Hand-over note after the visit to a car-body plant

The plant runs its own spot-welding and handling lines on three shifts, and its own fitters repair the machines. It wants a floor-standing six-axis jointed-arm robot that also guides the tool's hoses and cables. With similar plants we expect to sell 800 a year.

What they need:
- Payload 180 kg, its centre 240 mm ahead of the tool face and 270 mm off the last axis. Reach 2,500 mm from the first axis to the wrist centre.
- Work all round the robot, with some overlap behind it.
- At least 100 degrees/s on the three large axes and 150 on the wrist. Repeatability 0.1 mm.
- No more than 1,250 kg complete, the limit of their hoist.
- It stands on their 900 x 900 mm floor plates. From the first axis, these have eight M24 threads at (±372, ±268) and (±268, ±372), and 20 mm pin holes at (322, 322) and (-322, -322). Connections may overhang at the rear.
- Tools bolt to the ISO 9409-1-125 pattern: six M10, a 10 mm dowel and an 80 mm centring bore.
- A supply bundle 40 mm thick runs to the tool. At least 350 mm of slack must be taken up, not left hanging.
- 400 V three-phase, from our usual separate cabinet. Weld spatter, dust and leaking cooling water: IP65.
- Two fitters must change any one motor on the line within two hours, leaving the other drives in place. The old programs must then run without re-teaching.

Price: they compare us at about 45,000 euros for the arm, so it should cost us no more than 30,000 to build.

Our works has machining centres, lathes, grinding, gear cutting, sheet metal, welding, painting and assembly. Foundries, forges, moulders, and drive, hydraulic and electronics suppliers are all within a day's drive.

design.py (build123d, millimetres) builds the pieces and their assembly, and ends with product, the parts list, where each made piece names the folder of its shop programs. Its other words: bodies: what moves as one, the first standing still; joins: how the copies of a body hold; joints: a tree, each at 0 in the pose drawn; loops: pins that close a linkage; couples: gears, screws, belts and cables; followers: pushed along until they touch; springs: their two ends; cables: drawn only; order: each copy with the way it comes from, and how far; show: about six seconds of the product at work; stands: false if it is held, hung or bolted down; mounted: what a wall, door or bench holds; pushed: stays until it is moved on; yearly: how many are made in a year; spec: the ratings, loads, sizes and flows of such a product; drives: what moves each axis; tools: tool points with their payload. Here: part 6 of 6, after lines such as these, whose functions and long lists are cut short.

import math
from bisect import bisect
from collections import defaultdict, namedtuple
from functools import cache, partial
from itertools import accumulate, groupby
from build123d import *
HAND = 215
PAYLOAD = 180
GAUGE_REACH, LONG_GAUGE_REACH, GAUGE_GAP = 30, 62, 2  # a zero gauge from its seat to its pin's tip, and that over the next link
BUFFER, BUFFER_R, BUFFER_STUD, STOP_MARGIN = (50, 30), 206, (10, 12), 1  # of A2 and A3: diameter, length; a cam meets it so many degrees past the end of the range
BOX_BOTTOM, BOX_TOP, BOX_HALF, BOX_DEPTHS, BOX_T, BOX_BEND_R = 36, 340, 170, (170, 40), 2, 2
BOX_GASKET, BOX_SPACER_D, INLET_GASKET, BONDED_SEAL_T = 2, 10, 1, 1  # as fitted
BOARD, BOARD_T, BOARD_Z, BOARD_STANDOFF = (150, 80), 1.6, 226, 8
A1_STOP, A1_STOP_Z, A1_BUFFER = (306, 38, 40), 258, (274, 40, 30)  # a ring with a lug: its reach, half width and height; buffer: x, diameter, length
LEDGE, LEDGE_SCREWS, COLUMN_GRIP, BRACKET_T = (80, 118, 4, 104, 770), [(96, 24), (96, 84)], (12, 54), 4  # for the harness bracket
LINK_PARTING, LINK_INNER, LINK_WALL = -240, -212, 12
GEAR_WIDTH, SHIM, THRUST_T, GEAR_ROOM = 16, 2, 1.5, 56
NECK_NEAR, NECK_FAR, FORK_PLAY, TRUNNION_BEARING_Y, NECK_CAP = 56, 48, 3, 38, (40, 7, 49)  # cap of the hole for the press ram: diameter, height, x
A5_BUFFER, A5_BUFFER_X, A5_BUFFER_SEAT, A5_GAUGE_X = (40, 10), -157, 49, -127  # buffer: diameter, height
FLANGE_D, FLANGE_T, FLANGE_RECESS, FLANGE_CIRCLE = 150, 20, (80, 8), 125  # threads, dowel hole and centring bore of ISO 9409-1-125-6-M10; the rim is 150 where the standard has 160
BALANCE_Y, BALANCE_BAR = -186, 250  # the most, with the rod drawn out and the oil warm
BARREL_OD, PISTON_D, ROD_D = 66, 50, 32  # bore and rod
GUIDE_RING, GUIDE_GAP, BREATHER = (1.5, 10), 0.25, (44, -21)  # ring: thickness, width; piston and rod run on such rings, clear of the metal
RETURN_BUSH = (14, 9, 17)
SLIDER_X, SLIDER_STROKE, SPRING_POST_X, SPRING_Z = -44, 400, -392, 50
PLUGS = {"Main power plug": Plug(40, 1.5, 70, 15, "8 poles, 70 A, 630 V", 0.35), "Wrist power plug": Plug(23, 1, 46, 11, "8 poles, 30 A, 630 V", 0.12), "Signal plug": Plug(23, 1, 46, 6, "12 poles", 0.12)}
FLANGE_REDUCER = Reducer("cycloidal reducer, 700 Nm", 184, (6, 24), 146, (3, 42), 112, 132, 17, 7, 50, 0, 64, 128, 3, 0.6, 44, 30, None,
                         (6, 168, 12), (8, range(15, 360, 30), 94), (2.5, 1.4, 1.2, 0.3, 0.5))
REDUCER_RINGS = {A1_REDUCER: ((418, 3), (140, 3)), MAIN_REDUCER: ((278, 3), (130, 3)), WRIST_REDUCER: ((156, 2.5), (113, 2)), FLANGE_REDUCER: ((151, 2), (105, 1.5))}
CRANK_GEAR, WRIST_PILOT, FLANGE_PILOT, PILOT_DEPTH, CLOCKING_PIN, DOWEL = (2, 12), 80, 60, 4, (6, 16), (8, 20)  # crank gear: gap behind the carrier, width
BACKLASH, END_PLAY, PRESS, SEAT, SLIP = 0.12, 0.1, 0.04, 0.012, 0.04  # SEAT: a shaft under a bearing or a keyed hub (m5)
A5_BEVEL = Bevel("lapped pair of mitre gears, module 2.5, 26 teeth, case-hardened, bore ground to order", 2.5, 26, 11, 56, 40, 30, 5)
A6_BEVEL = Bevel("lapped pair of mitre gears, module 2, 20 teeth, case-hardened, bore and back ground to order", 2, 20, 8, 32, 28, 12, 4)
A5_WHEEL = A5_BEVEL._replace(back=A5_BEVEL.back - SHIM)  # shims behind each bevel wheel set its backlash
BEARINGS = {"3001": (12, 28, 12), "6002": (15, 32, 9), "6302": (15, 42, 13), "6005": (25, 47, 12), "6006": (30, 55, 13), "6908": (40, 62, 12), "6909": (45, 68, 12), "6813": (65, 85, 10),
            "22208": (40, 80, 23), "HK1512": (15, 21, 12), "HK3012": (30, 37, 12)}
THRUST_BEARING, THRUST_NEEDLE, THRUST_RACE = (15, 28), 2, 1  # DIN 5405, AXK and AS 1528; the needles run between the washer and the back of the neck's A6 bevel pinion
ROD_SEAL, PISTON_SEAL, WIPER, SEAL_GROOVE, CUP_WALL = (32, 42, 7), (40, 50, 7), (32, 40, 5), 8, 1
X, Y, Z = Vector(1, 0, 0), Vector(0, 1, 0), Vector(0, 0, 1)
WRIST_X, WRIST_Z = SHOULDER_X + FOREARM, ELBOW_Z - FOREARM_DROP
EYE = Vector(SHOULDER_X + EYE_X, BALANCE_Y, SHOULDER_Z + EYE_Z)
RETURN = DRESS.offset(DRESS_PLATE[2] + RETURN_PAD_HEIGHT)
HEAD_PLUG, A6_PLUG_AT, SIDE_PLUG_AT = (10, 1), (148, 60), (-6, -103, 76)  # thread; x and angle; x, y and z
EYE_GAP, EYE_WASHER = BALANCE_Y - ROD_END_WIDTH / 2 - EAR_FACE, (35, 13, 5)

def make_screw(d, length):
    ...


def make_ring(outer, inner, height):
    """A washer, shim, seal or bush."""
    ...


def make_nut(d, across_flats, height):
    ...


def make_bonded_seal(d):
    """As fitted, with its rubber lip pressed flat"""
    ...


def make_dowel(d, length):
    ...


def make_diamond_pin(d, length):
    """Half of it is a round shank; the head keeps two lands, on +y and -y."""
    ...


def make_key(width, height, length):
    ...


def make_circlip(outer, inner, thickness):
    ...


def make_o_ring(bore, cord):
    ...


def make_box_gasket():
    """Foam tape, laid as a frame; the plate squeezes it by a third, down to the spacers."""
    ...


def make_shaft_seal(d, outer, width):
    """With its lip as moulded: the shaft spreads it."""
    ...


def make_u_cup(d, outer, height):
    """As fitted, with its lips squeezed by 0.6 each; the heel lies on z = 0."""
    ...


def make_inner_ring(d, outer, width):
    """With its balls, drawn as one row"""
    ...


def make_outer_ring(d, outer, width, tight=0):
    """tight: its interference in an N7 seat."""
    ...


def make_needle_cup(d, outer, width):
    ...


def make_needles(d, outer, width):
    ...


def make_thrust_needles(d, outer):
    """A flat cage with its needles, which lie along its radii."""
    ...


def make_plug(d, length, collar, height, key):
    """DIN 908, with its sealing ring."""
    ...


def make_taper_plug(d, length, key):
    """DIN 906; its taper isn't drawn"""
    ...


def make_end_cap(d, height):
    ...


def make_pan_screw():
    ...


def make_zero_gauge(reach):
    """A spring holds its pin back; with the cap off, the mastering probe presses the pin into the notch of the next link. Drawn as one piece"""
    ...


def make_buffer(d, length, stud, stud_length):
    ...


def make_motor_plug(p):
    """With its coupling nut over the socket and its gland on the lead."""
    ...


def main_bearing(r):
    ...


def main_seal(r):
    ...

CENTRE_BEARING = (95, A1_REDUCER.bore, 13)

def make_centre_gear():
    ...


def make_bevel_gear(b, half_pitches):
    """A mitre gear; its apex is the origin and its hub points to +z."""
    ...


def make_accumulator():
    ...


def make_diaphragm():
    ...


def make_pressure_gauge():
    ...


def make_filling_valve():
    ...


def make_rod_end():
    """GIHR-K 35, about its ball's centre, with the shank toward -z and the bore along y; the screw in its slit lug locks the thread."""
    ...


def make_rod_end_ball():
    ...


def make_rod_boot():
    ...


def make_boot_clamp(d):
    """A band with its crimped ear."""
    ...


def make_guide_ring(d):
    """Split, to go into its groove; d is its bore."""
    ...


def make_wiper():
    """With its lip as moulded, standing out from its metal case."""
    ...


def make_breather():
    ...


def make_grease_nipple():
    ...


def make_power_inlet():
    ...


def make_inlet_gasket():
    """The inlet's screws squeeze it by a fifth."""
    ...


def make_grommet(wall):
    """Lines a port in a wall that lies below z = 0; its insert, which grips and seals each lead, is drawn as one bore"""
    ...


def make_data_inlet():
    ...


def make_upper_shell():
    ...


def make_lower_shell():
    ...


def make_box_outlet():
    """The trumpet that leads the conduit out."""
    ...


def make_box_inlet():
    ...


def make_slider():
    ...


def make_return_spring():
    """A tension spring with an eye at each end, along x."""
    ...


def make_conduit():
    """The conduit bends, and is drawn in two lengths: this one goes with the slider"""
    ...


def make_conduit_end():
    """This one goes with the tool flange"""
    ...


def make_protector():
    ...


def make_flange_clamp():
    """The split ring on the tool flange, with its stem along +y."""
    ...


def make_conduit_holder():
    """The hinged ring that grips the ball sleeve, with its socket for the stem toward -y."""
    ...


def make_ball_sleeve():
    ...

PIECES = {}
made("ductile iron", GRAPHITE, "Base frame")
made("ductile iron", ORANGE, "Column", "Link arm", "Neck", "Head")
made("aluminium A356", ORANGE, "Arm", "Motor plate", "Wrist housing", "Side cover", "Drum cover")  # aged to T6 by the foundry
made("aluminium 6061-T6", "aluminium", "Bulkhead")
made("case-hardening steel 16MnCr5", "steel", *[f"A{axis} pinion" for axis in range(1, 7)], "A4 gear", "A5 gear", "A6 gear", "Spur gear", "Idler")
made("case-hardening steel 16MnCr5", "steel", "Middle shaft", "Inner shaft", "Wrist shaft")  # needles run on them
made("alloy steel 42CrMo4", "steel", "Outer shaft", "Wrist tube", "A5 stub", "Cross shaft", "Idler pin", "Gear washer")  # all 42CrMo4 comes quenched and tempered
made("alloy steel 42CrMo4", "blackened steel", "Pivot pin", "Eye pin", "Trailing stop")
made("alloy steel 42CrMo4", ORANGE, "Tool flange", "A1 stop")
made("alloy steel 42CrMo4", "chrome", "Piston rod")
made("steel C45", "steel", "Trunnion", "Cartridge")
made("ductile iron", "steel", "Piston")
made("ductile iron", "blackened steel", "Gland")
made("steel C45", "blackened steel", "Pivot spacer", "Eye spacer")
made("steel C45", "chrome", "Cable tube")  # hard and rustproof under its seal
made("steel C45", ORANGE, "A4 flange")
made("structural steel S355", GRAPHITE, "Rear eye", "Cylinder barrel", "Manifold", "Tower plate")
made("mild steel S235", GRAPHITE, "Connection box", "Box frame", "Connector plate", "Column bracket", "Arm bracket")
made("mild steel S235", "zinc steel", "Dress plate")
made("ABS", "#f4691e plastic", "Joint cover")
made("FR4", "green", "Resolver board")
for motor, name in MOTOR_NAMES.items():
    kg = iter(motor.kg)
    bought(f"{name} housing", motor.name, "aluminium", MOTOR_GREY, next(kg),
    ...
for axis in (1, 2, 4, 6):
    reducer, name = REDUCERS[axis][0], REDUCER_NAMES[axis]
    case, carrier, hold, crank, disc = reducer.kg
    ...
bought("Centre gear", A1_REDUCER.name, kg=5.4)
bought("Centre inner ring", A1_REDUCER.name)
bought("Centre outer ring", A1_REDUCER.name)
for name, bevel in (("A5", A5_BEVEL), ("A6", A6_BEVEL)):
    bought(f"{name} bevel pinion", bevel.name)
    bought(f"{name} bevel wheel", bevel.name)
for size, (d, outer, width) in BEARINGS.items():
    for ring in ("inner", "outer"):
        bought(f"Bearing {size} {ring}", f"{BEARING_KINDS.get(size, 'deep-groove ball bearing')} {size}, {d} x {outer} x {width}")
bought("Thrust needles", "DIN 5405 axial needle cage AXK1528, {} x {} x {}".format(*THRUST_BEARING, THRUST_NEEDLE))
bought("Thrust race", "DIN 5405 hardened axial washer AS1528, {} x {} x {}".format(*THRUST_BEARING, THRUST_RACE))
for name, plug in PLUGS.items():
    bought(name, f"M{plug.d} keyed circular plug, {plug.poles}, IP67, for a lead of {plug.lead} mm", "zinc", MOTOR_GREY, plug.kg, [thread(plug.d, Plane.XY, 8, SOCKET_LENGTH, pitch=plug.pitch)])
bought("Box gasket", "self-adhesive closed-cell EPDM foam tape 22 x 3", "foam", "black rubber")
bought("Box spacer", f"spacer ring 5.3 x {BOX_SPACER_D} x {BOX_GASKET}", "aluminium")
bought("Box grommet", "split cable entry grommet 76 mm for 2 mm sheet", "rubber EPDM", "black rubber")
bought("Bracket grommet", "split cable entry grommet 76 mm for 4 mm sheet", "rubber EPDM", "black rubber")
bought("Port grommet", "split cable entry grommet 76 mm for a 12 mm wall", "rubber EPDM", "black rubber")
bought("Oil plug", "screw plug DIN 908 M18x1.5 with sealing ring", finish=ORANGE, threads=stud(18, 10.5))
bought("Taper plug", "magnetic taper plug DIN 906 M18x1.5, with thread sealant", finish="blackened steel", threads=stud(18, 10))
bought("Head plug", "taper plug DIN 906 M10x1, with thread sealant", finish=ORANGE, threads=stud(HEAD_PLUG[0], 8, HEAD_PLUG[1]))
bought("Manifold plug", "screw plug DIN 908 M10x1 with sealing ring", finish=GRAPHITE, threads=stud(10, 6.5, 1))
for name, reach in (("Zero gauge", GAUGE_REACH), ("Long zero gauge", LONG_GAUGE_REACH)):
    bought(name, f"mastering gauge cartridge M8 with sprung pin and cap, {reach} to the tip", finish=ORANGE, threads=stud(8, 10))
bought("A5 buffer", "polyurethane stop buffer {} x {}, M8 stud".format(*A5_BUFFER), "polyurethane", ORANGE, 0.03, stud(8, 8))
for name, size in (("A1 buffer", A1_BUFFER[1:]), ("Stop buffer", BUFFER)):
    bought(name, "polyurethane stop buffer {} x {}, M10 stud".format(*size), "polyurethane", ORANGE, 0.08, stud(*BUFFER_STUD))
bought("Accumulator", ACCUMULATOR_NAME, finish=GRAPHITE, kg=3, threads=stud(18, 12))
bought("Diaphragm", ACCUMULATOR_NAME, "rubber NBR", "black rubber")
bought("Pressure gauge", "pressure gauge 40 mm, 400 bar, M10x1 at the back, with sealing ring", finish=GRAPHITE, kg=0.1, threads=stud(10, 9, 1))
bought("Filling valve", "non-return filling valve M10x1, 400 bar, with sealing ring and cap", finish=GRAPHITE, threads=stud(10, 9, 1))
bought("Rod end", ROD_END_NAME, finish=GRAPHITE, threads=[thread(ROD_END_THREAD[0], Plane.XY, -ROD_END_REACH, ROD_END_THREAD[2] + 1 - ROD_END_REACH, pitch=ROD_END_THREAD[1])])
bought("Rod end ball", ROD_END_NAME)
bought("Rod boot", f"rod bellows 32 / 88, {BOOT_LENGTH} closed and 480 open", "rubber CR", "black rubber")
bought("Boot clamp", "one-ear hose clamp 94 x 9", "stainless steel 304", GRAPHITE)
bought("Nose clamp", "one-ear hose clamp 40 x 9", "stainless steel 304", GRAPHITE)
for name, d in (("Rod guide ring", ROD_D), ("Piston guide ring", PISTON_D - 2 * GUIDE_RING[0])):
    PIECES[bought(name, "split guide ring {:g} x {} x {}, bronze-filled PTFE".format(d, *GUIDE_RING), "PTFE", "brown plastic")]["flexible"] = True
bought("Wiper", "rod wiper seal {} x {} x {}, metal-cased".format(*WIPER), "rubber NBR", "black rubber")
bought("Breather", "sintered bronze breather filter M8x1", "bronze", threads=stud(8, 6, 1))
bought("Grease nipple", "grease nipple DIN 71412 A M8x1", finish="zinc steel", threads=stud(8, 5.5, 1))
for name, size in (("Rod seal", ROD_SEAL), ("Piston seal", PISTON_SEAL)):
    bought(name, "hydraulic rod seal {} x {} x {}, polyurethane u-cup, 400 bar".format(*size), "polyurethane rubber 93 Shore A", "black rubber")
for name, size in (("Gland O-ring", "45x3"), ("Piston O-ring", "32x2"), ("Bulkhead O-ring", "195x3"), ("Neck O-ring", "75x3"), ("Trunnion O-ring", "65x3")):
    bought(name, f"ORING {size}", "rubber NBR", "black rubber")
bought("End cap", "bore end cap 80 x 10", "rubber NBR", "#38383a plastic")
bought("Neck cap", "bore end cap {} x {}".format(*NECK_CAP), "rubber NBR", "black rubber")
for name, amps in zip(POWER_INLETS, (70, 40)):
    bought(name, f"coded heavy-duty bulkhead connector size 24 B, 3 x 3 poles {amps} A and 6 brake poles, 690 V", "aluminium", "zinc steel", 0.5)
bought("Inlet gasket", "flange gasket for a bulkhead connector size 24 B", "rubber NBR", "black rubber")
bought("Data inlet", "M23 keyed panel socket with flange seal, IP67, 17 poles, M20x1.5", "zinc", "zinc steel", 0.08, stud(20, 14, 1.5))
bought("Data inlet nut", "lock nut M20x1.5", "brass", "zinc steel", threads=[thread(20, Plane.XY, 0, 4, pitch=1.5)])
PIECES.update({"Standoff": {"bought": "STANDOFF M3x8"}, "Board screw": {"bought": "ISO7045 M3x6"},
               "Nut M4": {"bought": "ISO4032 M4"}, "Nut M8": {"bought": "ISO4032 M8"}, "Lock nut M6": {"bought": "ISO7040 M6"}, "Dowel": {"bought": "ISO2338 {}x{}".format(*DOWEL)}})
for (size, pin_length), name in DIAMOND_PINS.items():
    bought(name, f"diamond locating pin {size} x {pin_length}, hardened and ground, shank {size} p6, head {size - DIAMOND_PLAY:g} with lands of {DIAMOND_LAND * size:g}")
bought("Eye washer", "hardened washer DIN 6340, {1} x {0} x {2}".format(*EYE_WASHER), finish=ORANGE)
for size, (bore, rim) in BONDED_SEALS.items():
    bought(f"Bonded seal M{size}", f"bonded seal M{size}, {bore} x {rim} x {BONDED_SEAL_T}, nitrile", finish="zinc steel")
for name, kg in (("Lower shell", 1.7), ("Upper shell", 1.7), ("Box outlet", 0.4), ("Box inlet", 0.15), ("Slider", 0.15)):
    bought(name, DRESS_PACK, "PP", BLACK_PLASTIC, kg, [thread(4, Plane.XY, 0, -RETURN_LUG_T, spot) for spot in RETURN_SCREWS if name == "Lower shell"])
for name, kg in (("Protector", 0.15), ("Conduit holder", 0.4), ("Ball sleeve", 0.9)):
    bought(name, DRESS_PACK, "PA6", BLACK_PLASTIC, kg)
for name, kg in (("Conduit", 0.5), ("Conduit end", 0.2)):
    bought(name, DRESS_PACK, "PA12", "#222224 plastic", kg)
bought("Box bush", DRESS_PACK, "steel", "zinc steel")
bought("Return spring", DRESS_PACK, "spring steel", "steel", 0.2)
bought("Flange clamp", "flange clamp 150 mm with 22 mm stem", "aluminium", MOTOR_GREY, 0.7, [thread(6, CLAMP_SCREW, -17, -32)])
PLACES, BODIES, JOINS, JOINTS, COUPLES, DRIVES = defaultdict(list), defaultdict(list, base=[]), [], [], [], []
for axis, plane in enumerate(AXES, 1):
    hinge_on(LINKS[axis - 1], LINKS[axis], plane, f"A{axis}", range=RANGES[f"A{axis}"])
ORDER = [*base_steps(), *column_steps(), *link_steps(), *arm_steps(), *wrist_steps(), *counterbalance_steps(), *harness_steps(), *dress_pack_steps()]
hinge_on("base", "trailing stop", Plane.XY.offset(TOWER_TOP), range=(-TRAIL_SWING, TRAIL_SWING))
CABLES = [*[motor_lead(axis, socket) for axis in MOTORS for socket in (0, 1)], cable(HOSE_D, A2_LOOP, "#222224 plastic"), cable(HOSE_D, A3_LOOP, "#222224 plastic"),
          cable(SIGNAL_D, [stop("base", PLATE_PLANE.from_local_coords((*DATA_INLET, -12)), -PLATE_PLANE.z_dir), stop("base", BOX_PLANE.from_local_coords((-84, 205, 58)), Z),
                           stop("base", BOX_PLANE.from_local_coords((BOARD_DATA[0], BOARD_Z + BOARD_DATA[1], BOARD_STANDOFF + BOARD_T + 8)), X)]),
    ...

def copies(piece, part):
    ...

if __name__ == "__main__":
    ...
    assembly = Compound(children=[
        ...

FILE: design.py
        *copies("A6 reducer outer ring", make_outer_ring(*main_bearing(FLANGE_REDUCER))),  # A6 reducer outer ring
        *copies("A6 reducer seal", make_shaft_seal(*main_seal(FLANGE_REDUCER))),  # A6 reducer seal
        *copies("A6 reducer case O-ring", make_o_ring(*REDUCER_RINGS[FLANGE_REDUCER][0])),  # A6 reducer case O-ring
        *copies("A6 reducer carrier O-ring", make_o_ring(*REDUCER_RINGS[FLANGE_REDUCER][1])),  # A6 reducer carrier O-ring
        *copies("Centre gear", make_centre_gear()),  # Centre gear
        *copies("Centre inner ring", make_inner_ring(*CENTRE_BEARING)),  # Centre inner ring
        *copies("Centre outer ring", make_outer_ring(*CENTRE_BEARING)),  # Centre outer ring
        *copies("A5 bevel pinion", make_bevel_gear(A5_BEVEL, 0)),  # A5 bevel pinion
        *copies("A5 bevel wheel", make_bevel_gear(A5_WHEEL, 1)),  # A5 bevel wheel
        *copies("A6 bevel pinion", make_bevel_gear(A6_BEVEL, 0)),  # A6 bevel pinion
        *copies("A6 bevel wheel", make_bevel_gear(A6_BEVEL, 1)),  # A6 bevel wheel
        *copies("Bearing 3001 inner", make_inner_ring(*BEARINGS["3001"])),  # Bearing 3001 inner
        *copies("Bearing 3001 outer", make_outer_ring(*BEARINGS["3001"], PRESS / 2)),  # Bearing 3001 outer
        *copies("Bearing 6002 inner", make_inner_ring(*BEARINGS["6002"])),  # Bearing 6002 inner
        *copies("Bearing 6002 outer", make_outer_ring(*BEARINGS["6002"], PRESS / 2)),  # Bearing 6002 outer
        *copies("Bearing 6302 inner", make_inner_ring(*BEARINGS["6302"])),  # Bearing 6302 inner
        *copies("Bearing 6302 outer", make_outer_ring(*BEARINGS["6302"], PRESS / 2)),  # Bearing 6302 outer
        *copies("Bearing 6005 inner", make_inner_ring(*BEARINGS["6005"])),  # Bearing 6005 inner
        *copies("Bearing 6005 outer", make_outer_ring(*BEARINGS["6005"], PRESS / 2)),  # Bearing 6005 outer
        *copies("Bearing 6006 inner", make_inner_ring(*BEARINGS["6006"])),  # Bearing 6006 inner
        *copies("Bearing 6006 outer", make_outer_ring(*BEARINGS["6006"])),  # Bearing 6006 outer
        *copies("Bearing 6908 inner", make_inner_ring(*BEARINGS["6908"])),  # Bearing 6908 inner
        *copies("Bearing 6908 outer", make_outer_ring(*BEARINGS["6908"])),  # Bearing 6908 outer
        *copies("Bearing 6909 inner", make_inner_ring(*BEARINGS["6909"])),  # Bearing 6909 inner
        *copies("Bearing 6909 outer", make_outer_ring(*BEARINGS["6909"], PRESS / 2)),  # Bearing 6909 outer
        *copies("Bearing 6813 inner", make_inner_ring(*BEARINGS["6813"])),  # Bearing 6813 inner
        *copies("Bearing 6813 outer", make_outer_ring(*BEARINGS["6813"], PRESS / 2)),  # Bearing 6813 outer
        *copies("Bearing 22208 inner", make_inner_ring(*BEARINGS["22208"])),  # Bearing 22208 inner
        *copies("Bearing 22208 outer", make_outer_ring(*BEARINGS["22208"], PRESS / 2)),  # Bearing 22208 outer
        *copies("Bearing HK1512 inner", make_needles(*BEARINGS["HK1512"])),  # Bearing HK1512 inner
        *copies("Bearing HK1512 outer", make_needle_cup(*BEARINGS["HK1512"])),  # Bearing HK1512 outer
        *copies("Bearing HK3012 inner", make_needles(*BEARINGS["HK3012"])),  # Bearing HK3012 inner
        *copies("Bearing HK3012 outer", make_needle_cup(*BEARINGS["HK3012"])),  # Bearing HK3012 outer
        *copies("Thrust needles", make_thrust_needles(*THRUST_BEARING)),  # Thrust needles
        *copies("Thrust race", make_ring(THRUST_BEARING[1], THRUST_BEARING[0] + 0.1, THRUST_RACE)),  # Thrust race
        *copies("Main power plug", make_motor_plug(PLUGS["Main power plug"])),  # Main power plug
        *copies("Wrist power plug", make_motor_plug(PLUGS["Wrist power plug"])),  # Wrist power plug
        *copies("Signal plug", make_motor_plug(PLUGS["Signal plug"])),  # Signal plug
        *copies("Box gasket", make_box_gasket()),  # Box gasket
        *copies("Box spacer", make_ring(BOX_SPACER_D, 5.3, BOX_GASKET)),  # Box spacer
        *copies("Box grommet", make_grommet(BOX_T)),  # Box grommet
        *copies("Bracket grommet", make_grommet(BRACKET_T)),  # Bracket grommet
        *copies("Port grommet", make_grommet(LINK_WALL)),  # Port grommet
        *copies("Oil plug", make_plug(18, 10.5, 23, 5.5, 8)),  # Oil plug
        *copies("Taper plug", make_taper_plug(18, 10, 8)),  # Taper plug
        *copies("Head plug", make_taper_plug(HEAD_PLUG[0], 8, 5)),  # Head plug
        *copies("Manifold plug", make_plug(10, 6.5, 14, 4.5, 5)),  # Manifold plug
        *copies("Zero gauge", make_zero_gauge(GAUGE_REACH)),  # Zero gauge
        *copies("Long zero gauge", make_zero_gauge(LONG_GAUGE_REACH)),  # Long zero gauge
        *copies("A5 buffer", make_buffer(*A5_BUFFER, 8, 8)),  # A5 buffer
        *copies("A1 buffer", make_buffer(*A1_BUFFER[1:], *BUFFER_STUD)),  # A1 buffer
        *copies("Stop buffer", make_buffer(*BUFFER, *BUFFER_STUD)),  # Stop buffer
        *copies("Accumulator", make_accumulator()),  # Accumulator
        *copies("Diaphragm", make_diaphragm()),  # Diaphragm
        *copies("Pressure gauge", make_pressure_gauge()),  # Pressure gauge
        *copies("Filling valve", make_filling_valve()),  # Filling valve
        *copies("Rod end", make_rod_end()),  # Rod end
        *copies("Rod end ball", make_rod_end_ball()),  # Rod end ball
        *copies("Rod boot", make_rod_boot()),  # Rod boot
        *copies("Boot clamp", make_boot_clamp(94)),  # Boot clamp
        *copies("Nose clamp", make_boot_clamp(40)),  # Nose clamp
        *copies("Rod guide ring", make_guide_ring(ROD_D)),  # Rod guide ring
        *copies("Piston guide ring", make_guide_ring(PISTON_D - 2 * GUIDE_RING[0])),  # Piston guide ring
        *copies("Wiper", make_wiper()),  # Wiper
        *copies("Breather", make_breather()),  # Breather
        *copies("Grease nipple", make_grease_nipple()),  # Grease nipple
        *copies("Rod seal", make_u_cup(*ROD_SEAL)),  # Rod seal
        *copies("Piston seal", make_u_cup(*PISTON_SEAL)),  # Piston seal
        *copies("Gland O-ring", make_o_ring(45, 3)),  # Gland O-ring
        *copies("Piston O-ring", make_o_ring(32, 2)),  # Piston O-ring
        *copies("Bulkhead O-ring", make_o_ring(195, 3)),  # Bulkhead O-ring
        *copies("Neck O-ring", make_o_ring(75, 3)),  # Neck O-ring
        *copies("Trunnion O-ring", make_o_ring(65, 3)),  # Trunnion O-ring
        *copies("End cap", make_end_cap(80, 10)),  # End cap
        *copies("Neck cap", make_end_cap(*NECK_CAP[:2])),  # Neck cap
        *copies("Power inlet", make_power_inlet()),  # Power inlet
        *copies("Wrist power inlet", make_power_inlet()),  # Wrist power inlet
        *copies("Inlet gasket", make_inlet_gasket()),  # Inlet gasket
        *copies("Data inlet", make_data_inlet()),  # Data inlet
        *copies("Data inlet nut", make_nut(20, 24, 4)),  # Data inlet nut
        *copies("Standoff", make_ring(4.2, 3, BOARD_STANDOFF)),  # Standoff
        *copies("Board screw", make_pan_screw()),  # Board screw
        *copies("Nut M4", make_nut(4, 7, 3.2)),  # Nut M4
        *copies("Nut M8", make_nut(8, 13, 6.8)),  # Nut M8
        *copies("Lock nut M6", make_nut(6, 10, 7)),  # Lock nut M6
        *copies("Dowel", make_dowel(*DOWEL)),  # Dowel
        *copies("Diamond pin", make_diamond_pin(*DOWEL)),  # Diamond pin
        *copies("Small diamond pin", make_diamond_pin(*CLOCKING_PIN)),  # Small diamond pin
        *copies("Eye washer", make_ring(*EYE_WASHER)),  # Eye washer
        *copies("Bonded seal M4", make_bonded_seal(4)),  # Bonded seal M4
        *copies("Bonded seal M5", make_bonded_seal(5)),  # Bonded seal M5
        *copies("Bonded seal M8", make_bonded_seal(8)),  # Bonded seal M8
        *copies("Lower shell", make_lower_shell()),  # Lower shell
        *copies("Upper shell", make_upper_shell()),  # Upper shell
        *copies("Box outlet", make_box_outlet()),  # Box outlet
        *copies("Box inlet", make_box_inlet()),  # Box inlet
        *copies("Slider", make_slider()),  # Slider
        *copies("Protector", make_protector()),  # Protector
        *copies("Conduit holder", make_conduit_holder()),  # Conduit holder
        *copies("Ball sleeve", make_ball_sleeve()),  # Ball sleeve
        *copies("Conduit", make_conduit()),  # Conduit
        *copies("Conduit end", make_conduit_end()),  # Conduit end
        *copies("Box bush", make_ring(*RETURN_BUSH)),  # Box bush
        *copies("Return spring", make_return_spring()),  # Return spring
        *copies("Flange clamp", make_flange_clamp()),  # Flange clamp
        *copies("Circlip 12", make_circlip(16, 11.5, 1)),  # Circlip 12
        *copies("Circlip 40", make_circlip(47, 37.5, 1.75)),  # Circlip 40
        *copies("Circlip 47", make_circlip(49.5, 41, 1.75)),  # Circlip 47
        *copies("Circlip 62", make_circlip(65, 54, 2)),  # Circlip 62
        *copies("Circlip 80", make_circlip(83.5, 70, 2.5)),  # Circlip 80
        *copies("Key 10x8x32", make_key(10, 8, 32)),  # Key 10x8x32
        *copies("Key 4x4x12", make_key(4, 4, 12)),  # Key 4x4x12
        *copies("Key 5x3x12", make_key(5, 3, 12)),  # Key 5x3x12
        *copies("Key 5x5x12", make_key(5, 5, 12)),  # Key 5x5x12
        *copies("Key 8x7x32", make_key(8, 7, 32)),  # Key 8x7x32
        *copies("Seal 15x21x3", make_shaft_seal(15, 21, 3)),  # Seal 15x21x3
        *copies("Seal 28x40x7", make_shaft_seal(28, 40, 7)),  # Seal 28x40x7
        *copies("Seal 30x37x4", make_shaft_seal(30, 37, 4)),  # Seal 30x37x4
        *copies("Seal 48x62x8", make_shaft_seal(48, 62, 8)),  # Seal 48x62x8
        *copies("Seal 48x72x8", make_shaft_seal(48, 72, 8)),  # Seal 48x72x8
        *copies("Seal 65x85x8", make_shaft_seal(65, 85, 8)),  # Seal 65x85x8
        *copies("Seal 80x100x10", make_shaft_seal(80, 100, 10)),  # Seal 80x100x10
        *copies("Shim 15x21", make_ring(21, 15, SHIM)),  # Shim 15x21
        *copies("Shim 30x42", make_ring(42, 30, SHIM)),  # Shim 30x42
        *copies("Shim 45x55", make_ring(55, 45, SHIM)),  # Shim 45x55
        *copies("Thrust washer 15x28", make_ring(28, 15, THRUST_T)),  # Thrust washer 15x28
        *copies("Thrust washer 30x42", make_ring(42, 30, THRUST_T)),  # Thrust washer 30x42
        *copies("Painted screw M5x12", make_screw(5, 12)),  # Painted screw M5x12
        *copies("Painted screw M5x20", make_screw(5, 20)),  # Painted screw M5x20
        *copies("Painted screw M6x25", make_screw(6, 25)),  # Painted screw M6x25
        *copies("Painted screw M10x40", make_screw(10, 40)),  # Painted screw M10x40
        *copies("Painted screw M10x45", make_screw(10, 45)),  # Painted screw M10x45
        *copies("Painted screw M10x180", make_screw(10, 180)),  # Painted screw M10x180
        *copies("Painted screw M12x35", make_screw(12, 35)),  # Painted screw M12x35
        *copies("Screw M4x12", make_screw(4, 12)),  # Screw M4x12
        *copies("Screw M4x16", make_screw(4, 16)),  # Screw M4x16
        *copies("Screw M5x10", make_screw(5, 10)),  # Screw M5x10
        *copies("Screw M5x16", make_screw(5, 16)),  # Screw M5x16
        *copies("Screw M6x16", make_screw(6, 16)),  # Screw M6x16
        *copies("Screw M6x30", make_screw(6, 30)),  # Screw M6x30
        *copies("Screw M6x60", make_screw(6, 60)),  # Screw M6x60
        *copies("Screw M8x16", make_screw(8, 16)),  # Screw M8x16
        *copies("Screw M8x25", make_screw(8, 25)),  # Screw M8x25
        *copies("Screw M8x30", make_screw(8, 30)),  # Screw M8x30
        *copies("Screw M8x35", make_screw(8, 35)),  # Screw M8x35
        *copies("Screw M8x40", make_screw(8, 40)),  # Screw M8x40
        *copies("Screw M8x45", make_screw(8, 45)),  # Screw M8x45
        *copies("Screw M8x50", make_screw(8, 50)),  # Screw M8x50
        *copies("Screw M8x130", make_screw(8, 130)),  # Screw M8x130
        *copies("Screw M10x25", make_screw(10, 25)),  # Screw M10x25
        *copies("Screw M10x80", make_screw(10, 80)),  # Screw M10x80
        *copies("Screw M12x35", make_screw(12, 35)),  # Screw M12x35
        *copies("Screw M12x120", make_screw(12, 120)),  # Screw M12x120
        *copies("Screw M12x130", make_screw(12, 130)),  # Screw M12x130
        *copies("Screw M16x30", make_screw(16, 30)),  # Screw M16x30
        *copies("Screw M16x50", make_screw(16, 50)),  # Screw M16x50
        *copies("Screw M16x55", make_screw(16, 55)),  # Screw M16x55
    ])

product = {
    "name": "Six-axis heavy-payload robot, 180 kg, 2,500 mm, with dress pack",
    "yearly": 800,
    "pieces": PIECES,
    "bodies": BODIES,
    "joins": JOINS,
    "joints": JOINTS,
    "couples": COUPLES,
    "loops": [{"between": ["rod", "link"], "at": EYE, "axis": Y}],
    "followers": [{"joint": "trailing stop", "between": ["Trailing stop-1", "A1 buffer-1", "A1 buffer-2"], "pushed": True}],
    "springs": [{"copy": f"Return spring-{k}", "from": ["arm", RETURN.from_local_coords((SPRING_POST_X + 14, 0, side * SPRING_Z))],
                 "to": ["slider", RETURN.from_local_coords((SLIDER_X + 14, 0, side * SPRING_Z))]} for k, side in ((1, 1), (2, -1))],
    "drives": sorted(DRIVES, key=lambda drive: drive["joint"]),
    "tools": [{"on": "Tool flange-1", "at": [WRIST_X + HAND, 0, WRIST_Z], "payload_kg": PAYLOAD}],
    "cables": CABLES,
    "order": ORDER,
    "show": [{"move": {"A1": -55, "A2": 50, "A3": 5, "A5": 35, "hose return": 130}, "seconds": 1.5},  # down to pick
             {"move": {"A1": -40, "A2": 0, "A3": -15, "A4": 0, "A5": 60, "hose return": 220}, "seconds": 1},  # lift
             {"move": {"A1": 50, "A2": -25, "A3": 10, "A4": -35, "A5": 45, "A6": 50, "hose return": 170}, "seconds": 1.5},  # swing and turn the load
             {"move": {"A1": 65, "A2": 35, "A3": 10, "A4": 0, "A5": 45, "A6": 25, "hose return": 170}, "seconds": 1},  # place
             {"move": {"A1": 0, "A2": 0, "A3": 0, "A4": 0, "A5": 0, "A6": 0, "hose return": 0}, "seconds": 1.5}],
    "stands": False,
    "mounted": ["Base frame-1"],
    "spec": {"grams": 1_093_000 + 14_000,  # the robot, and the dress pack (an estimate)
             "volts": 400, "ip": 65, "mates": [["Tool flange-1", f"PCD {FLANGE_CIRCLE}"]],
             "loads": [{"in": "Cylinder barrel-1", "bar": BALANCE_BAR}, {"on": "Tool flange-1", "newtons": round(9.81 * PAYLOAD), "way": [0, 0, -1]}]},
}
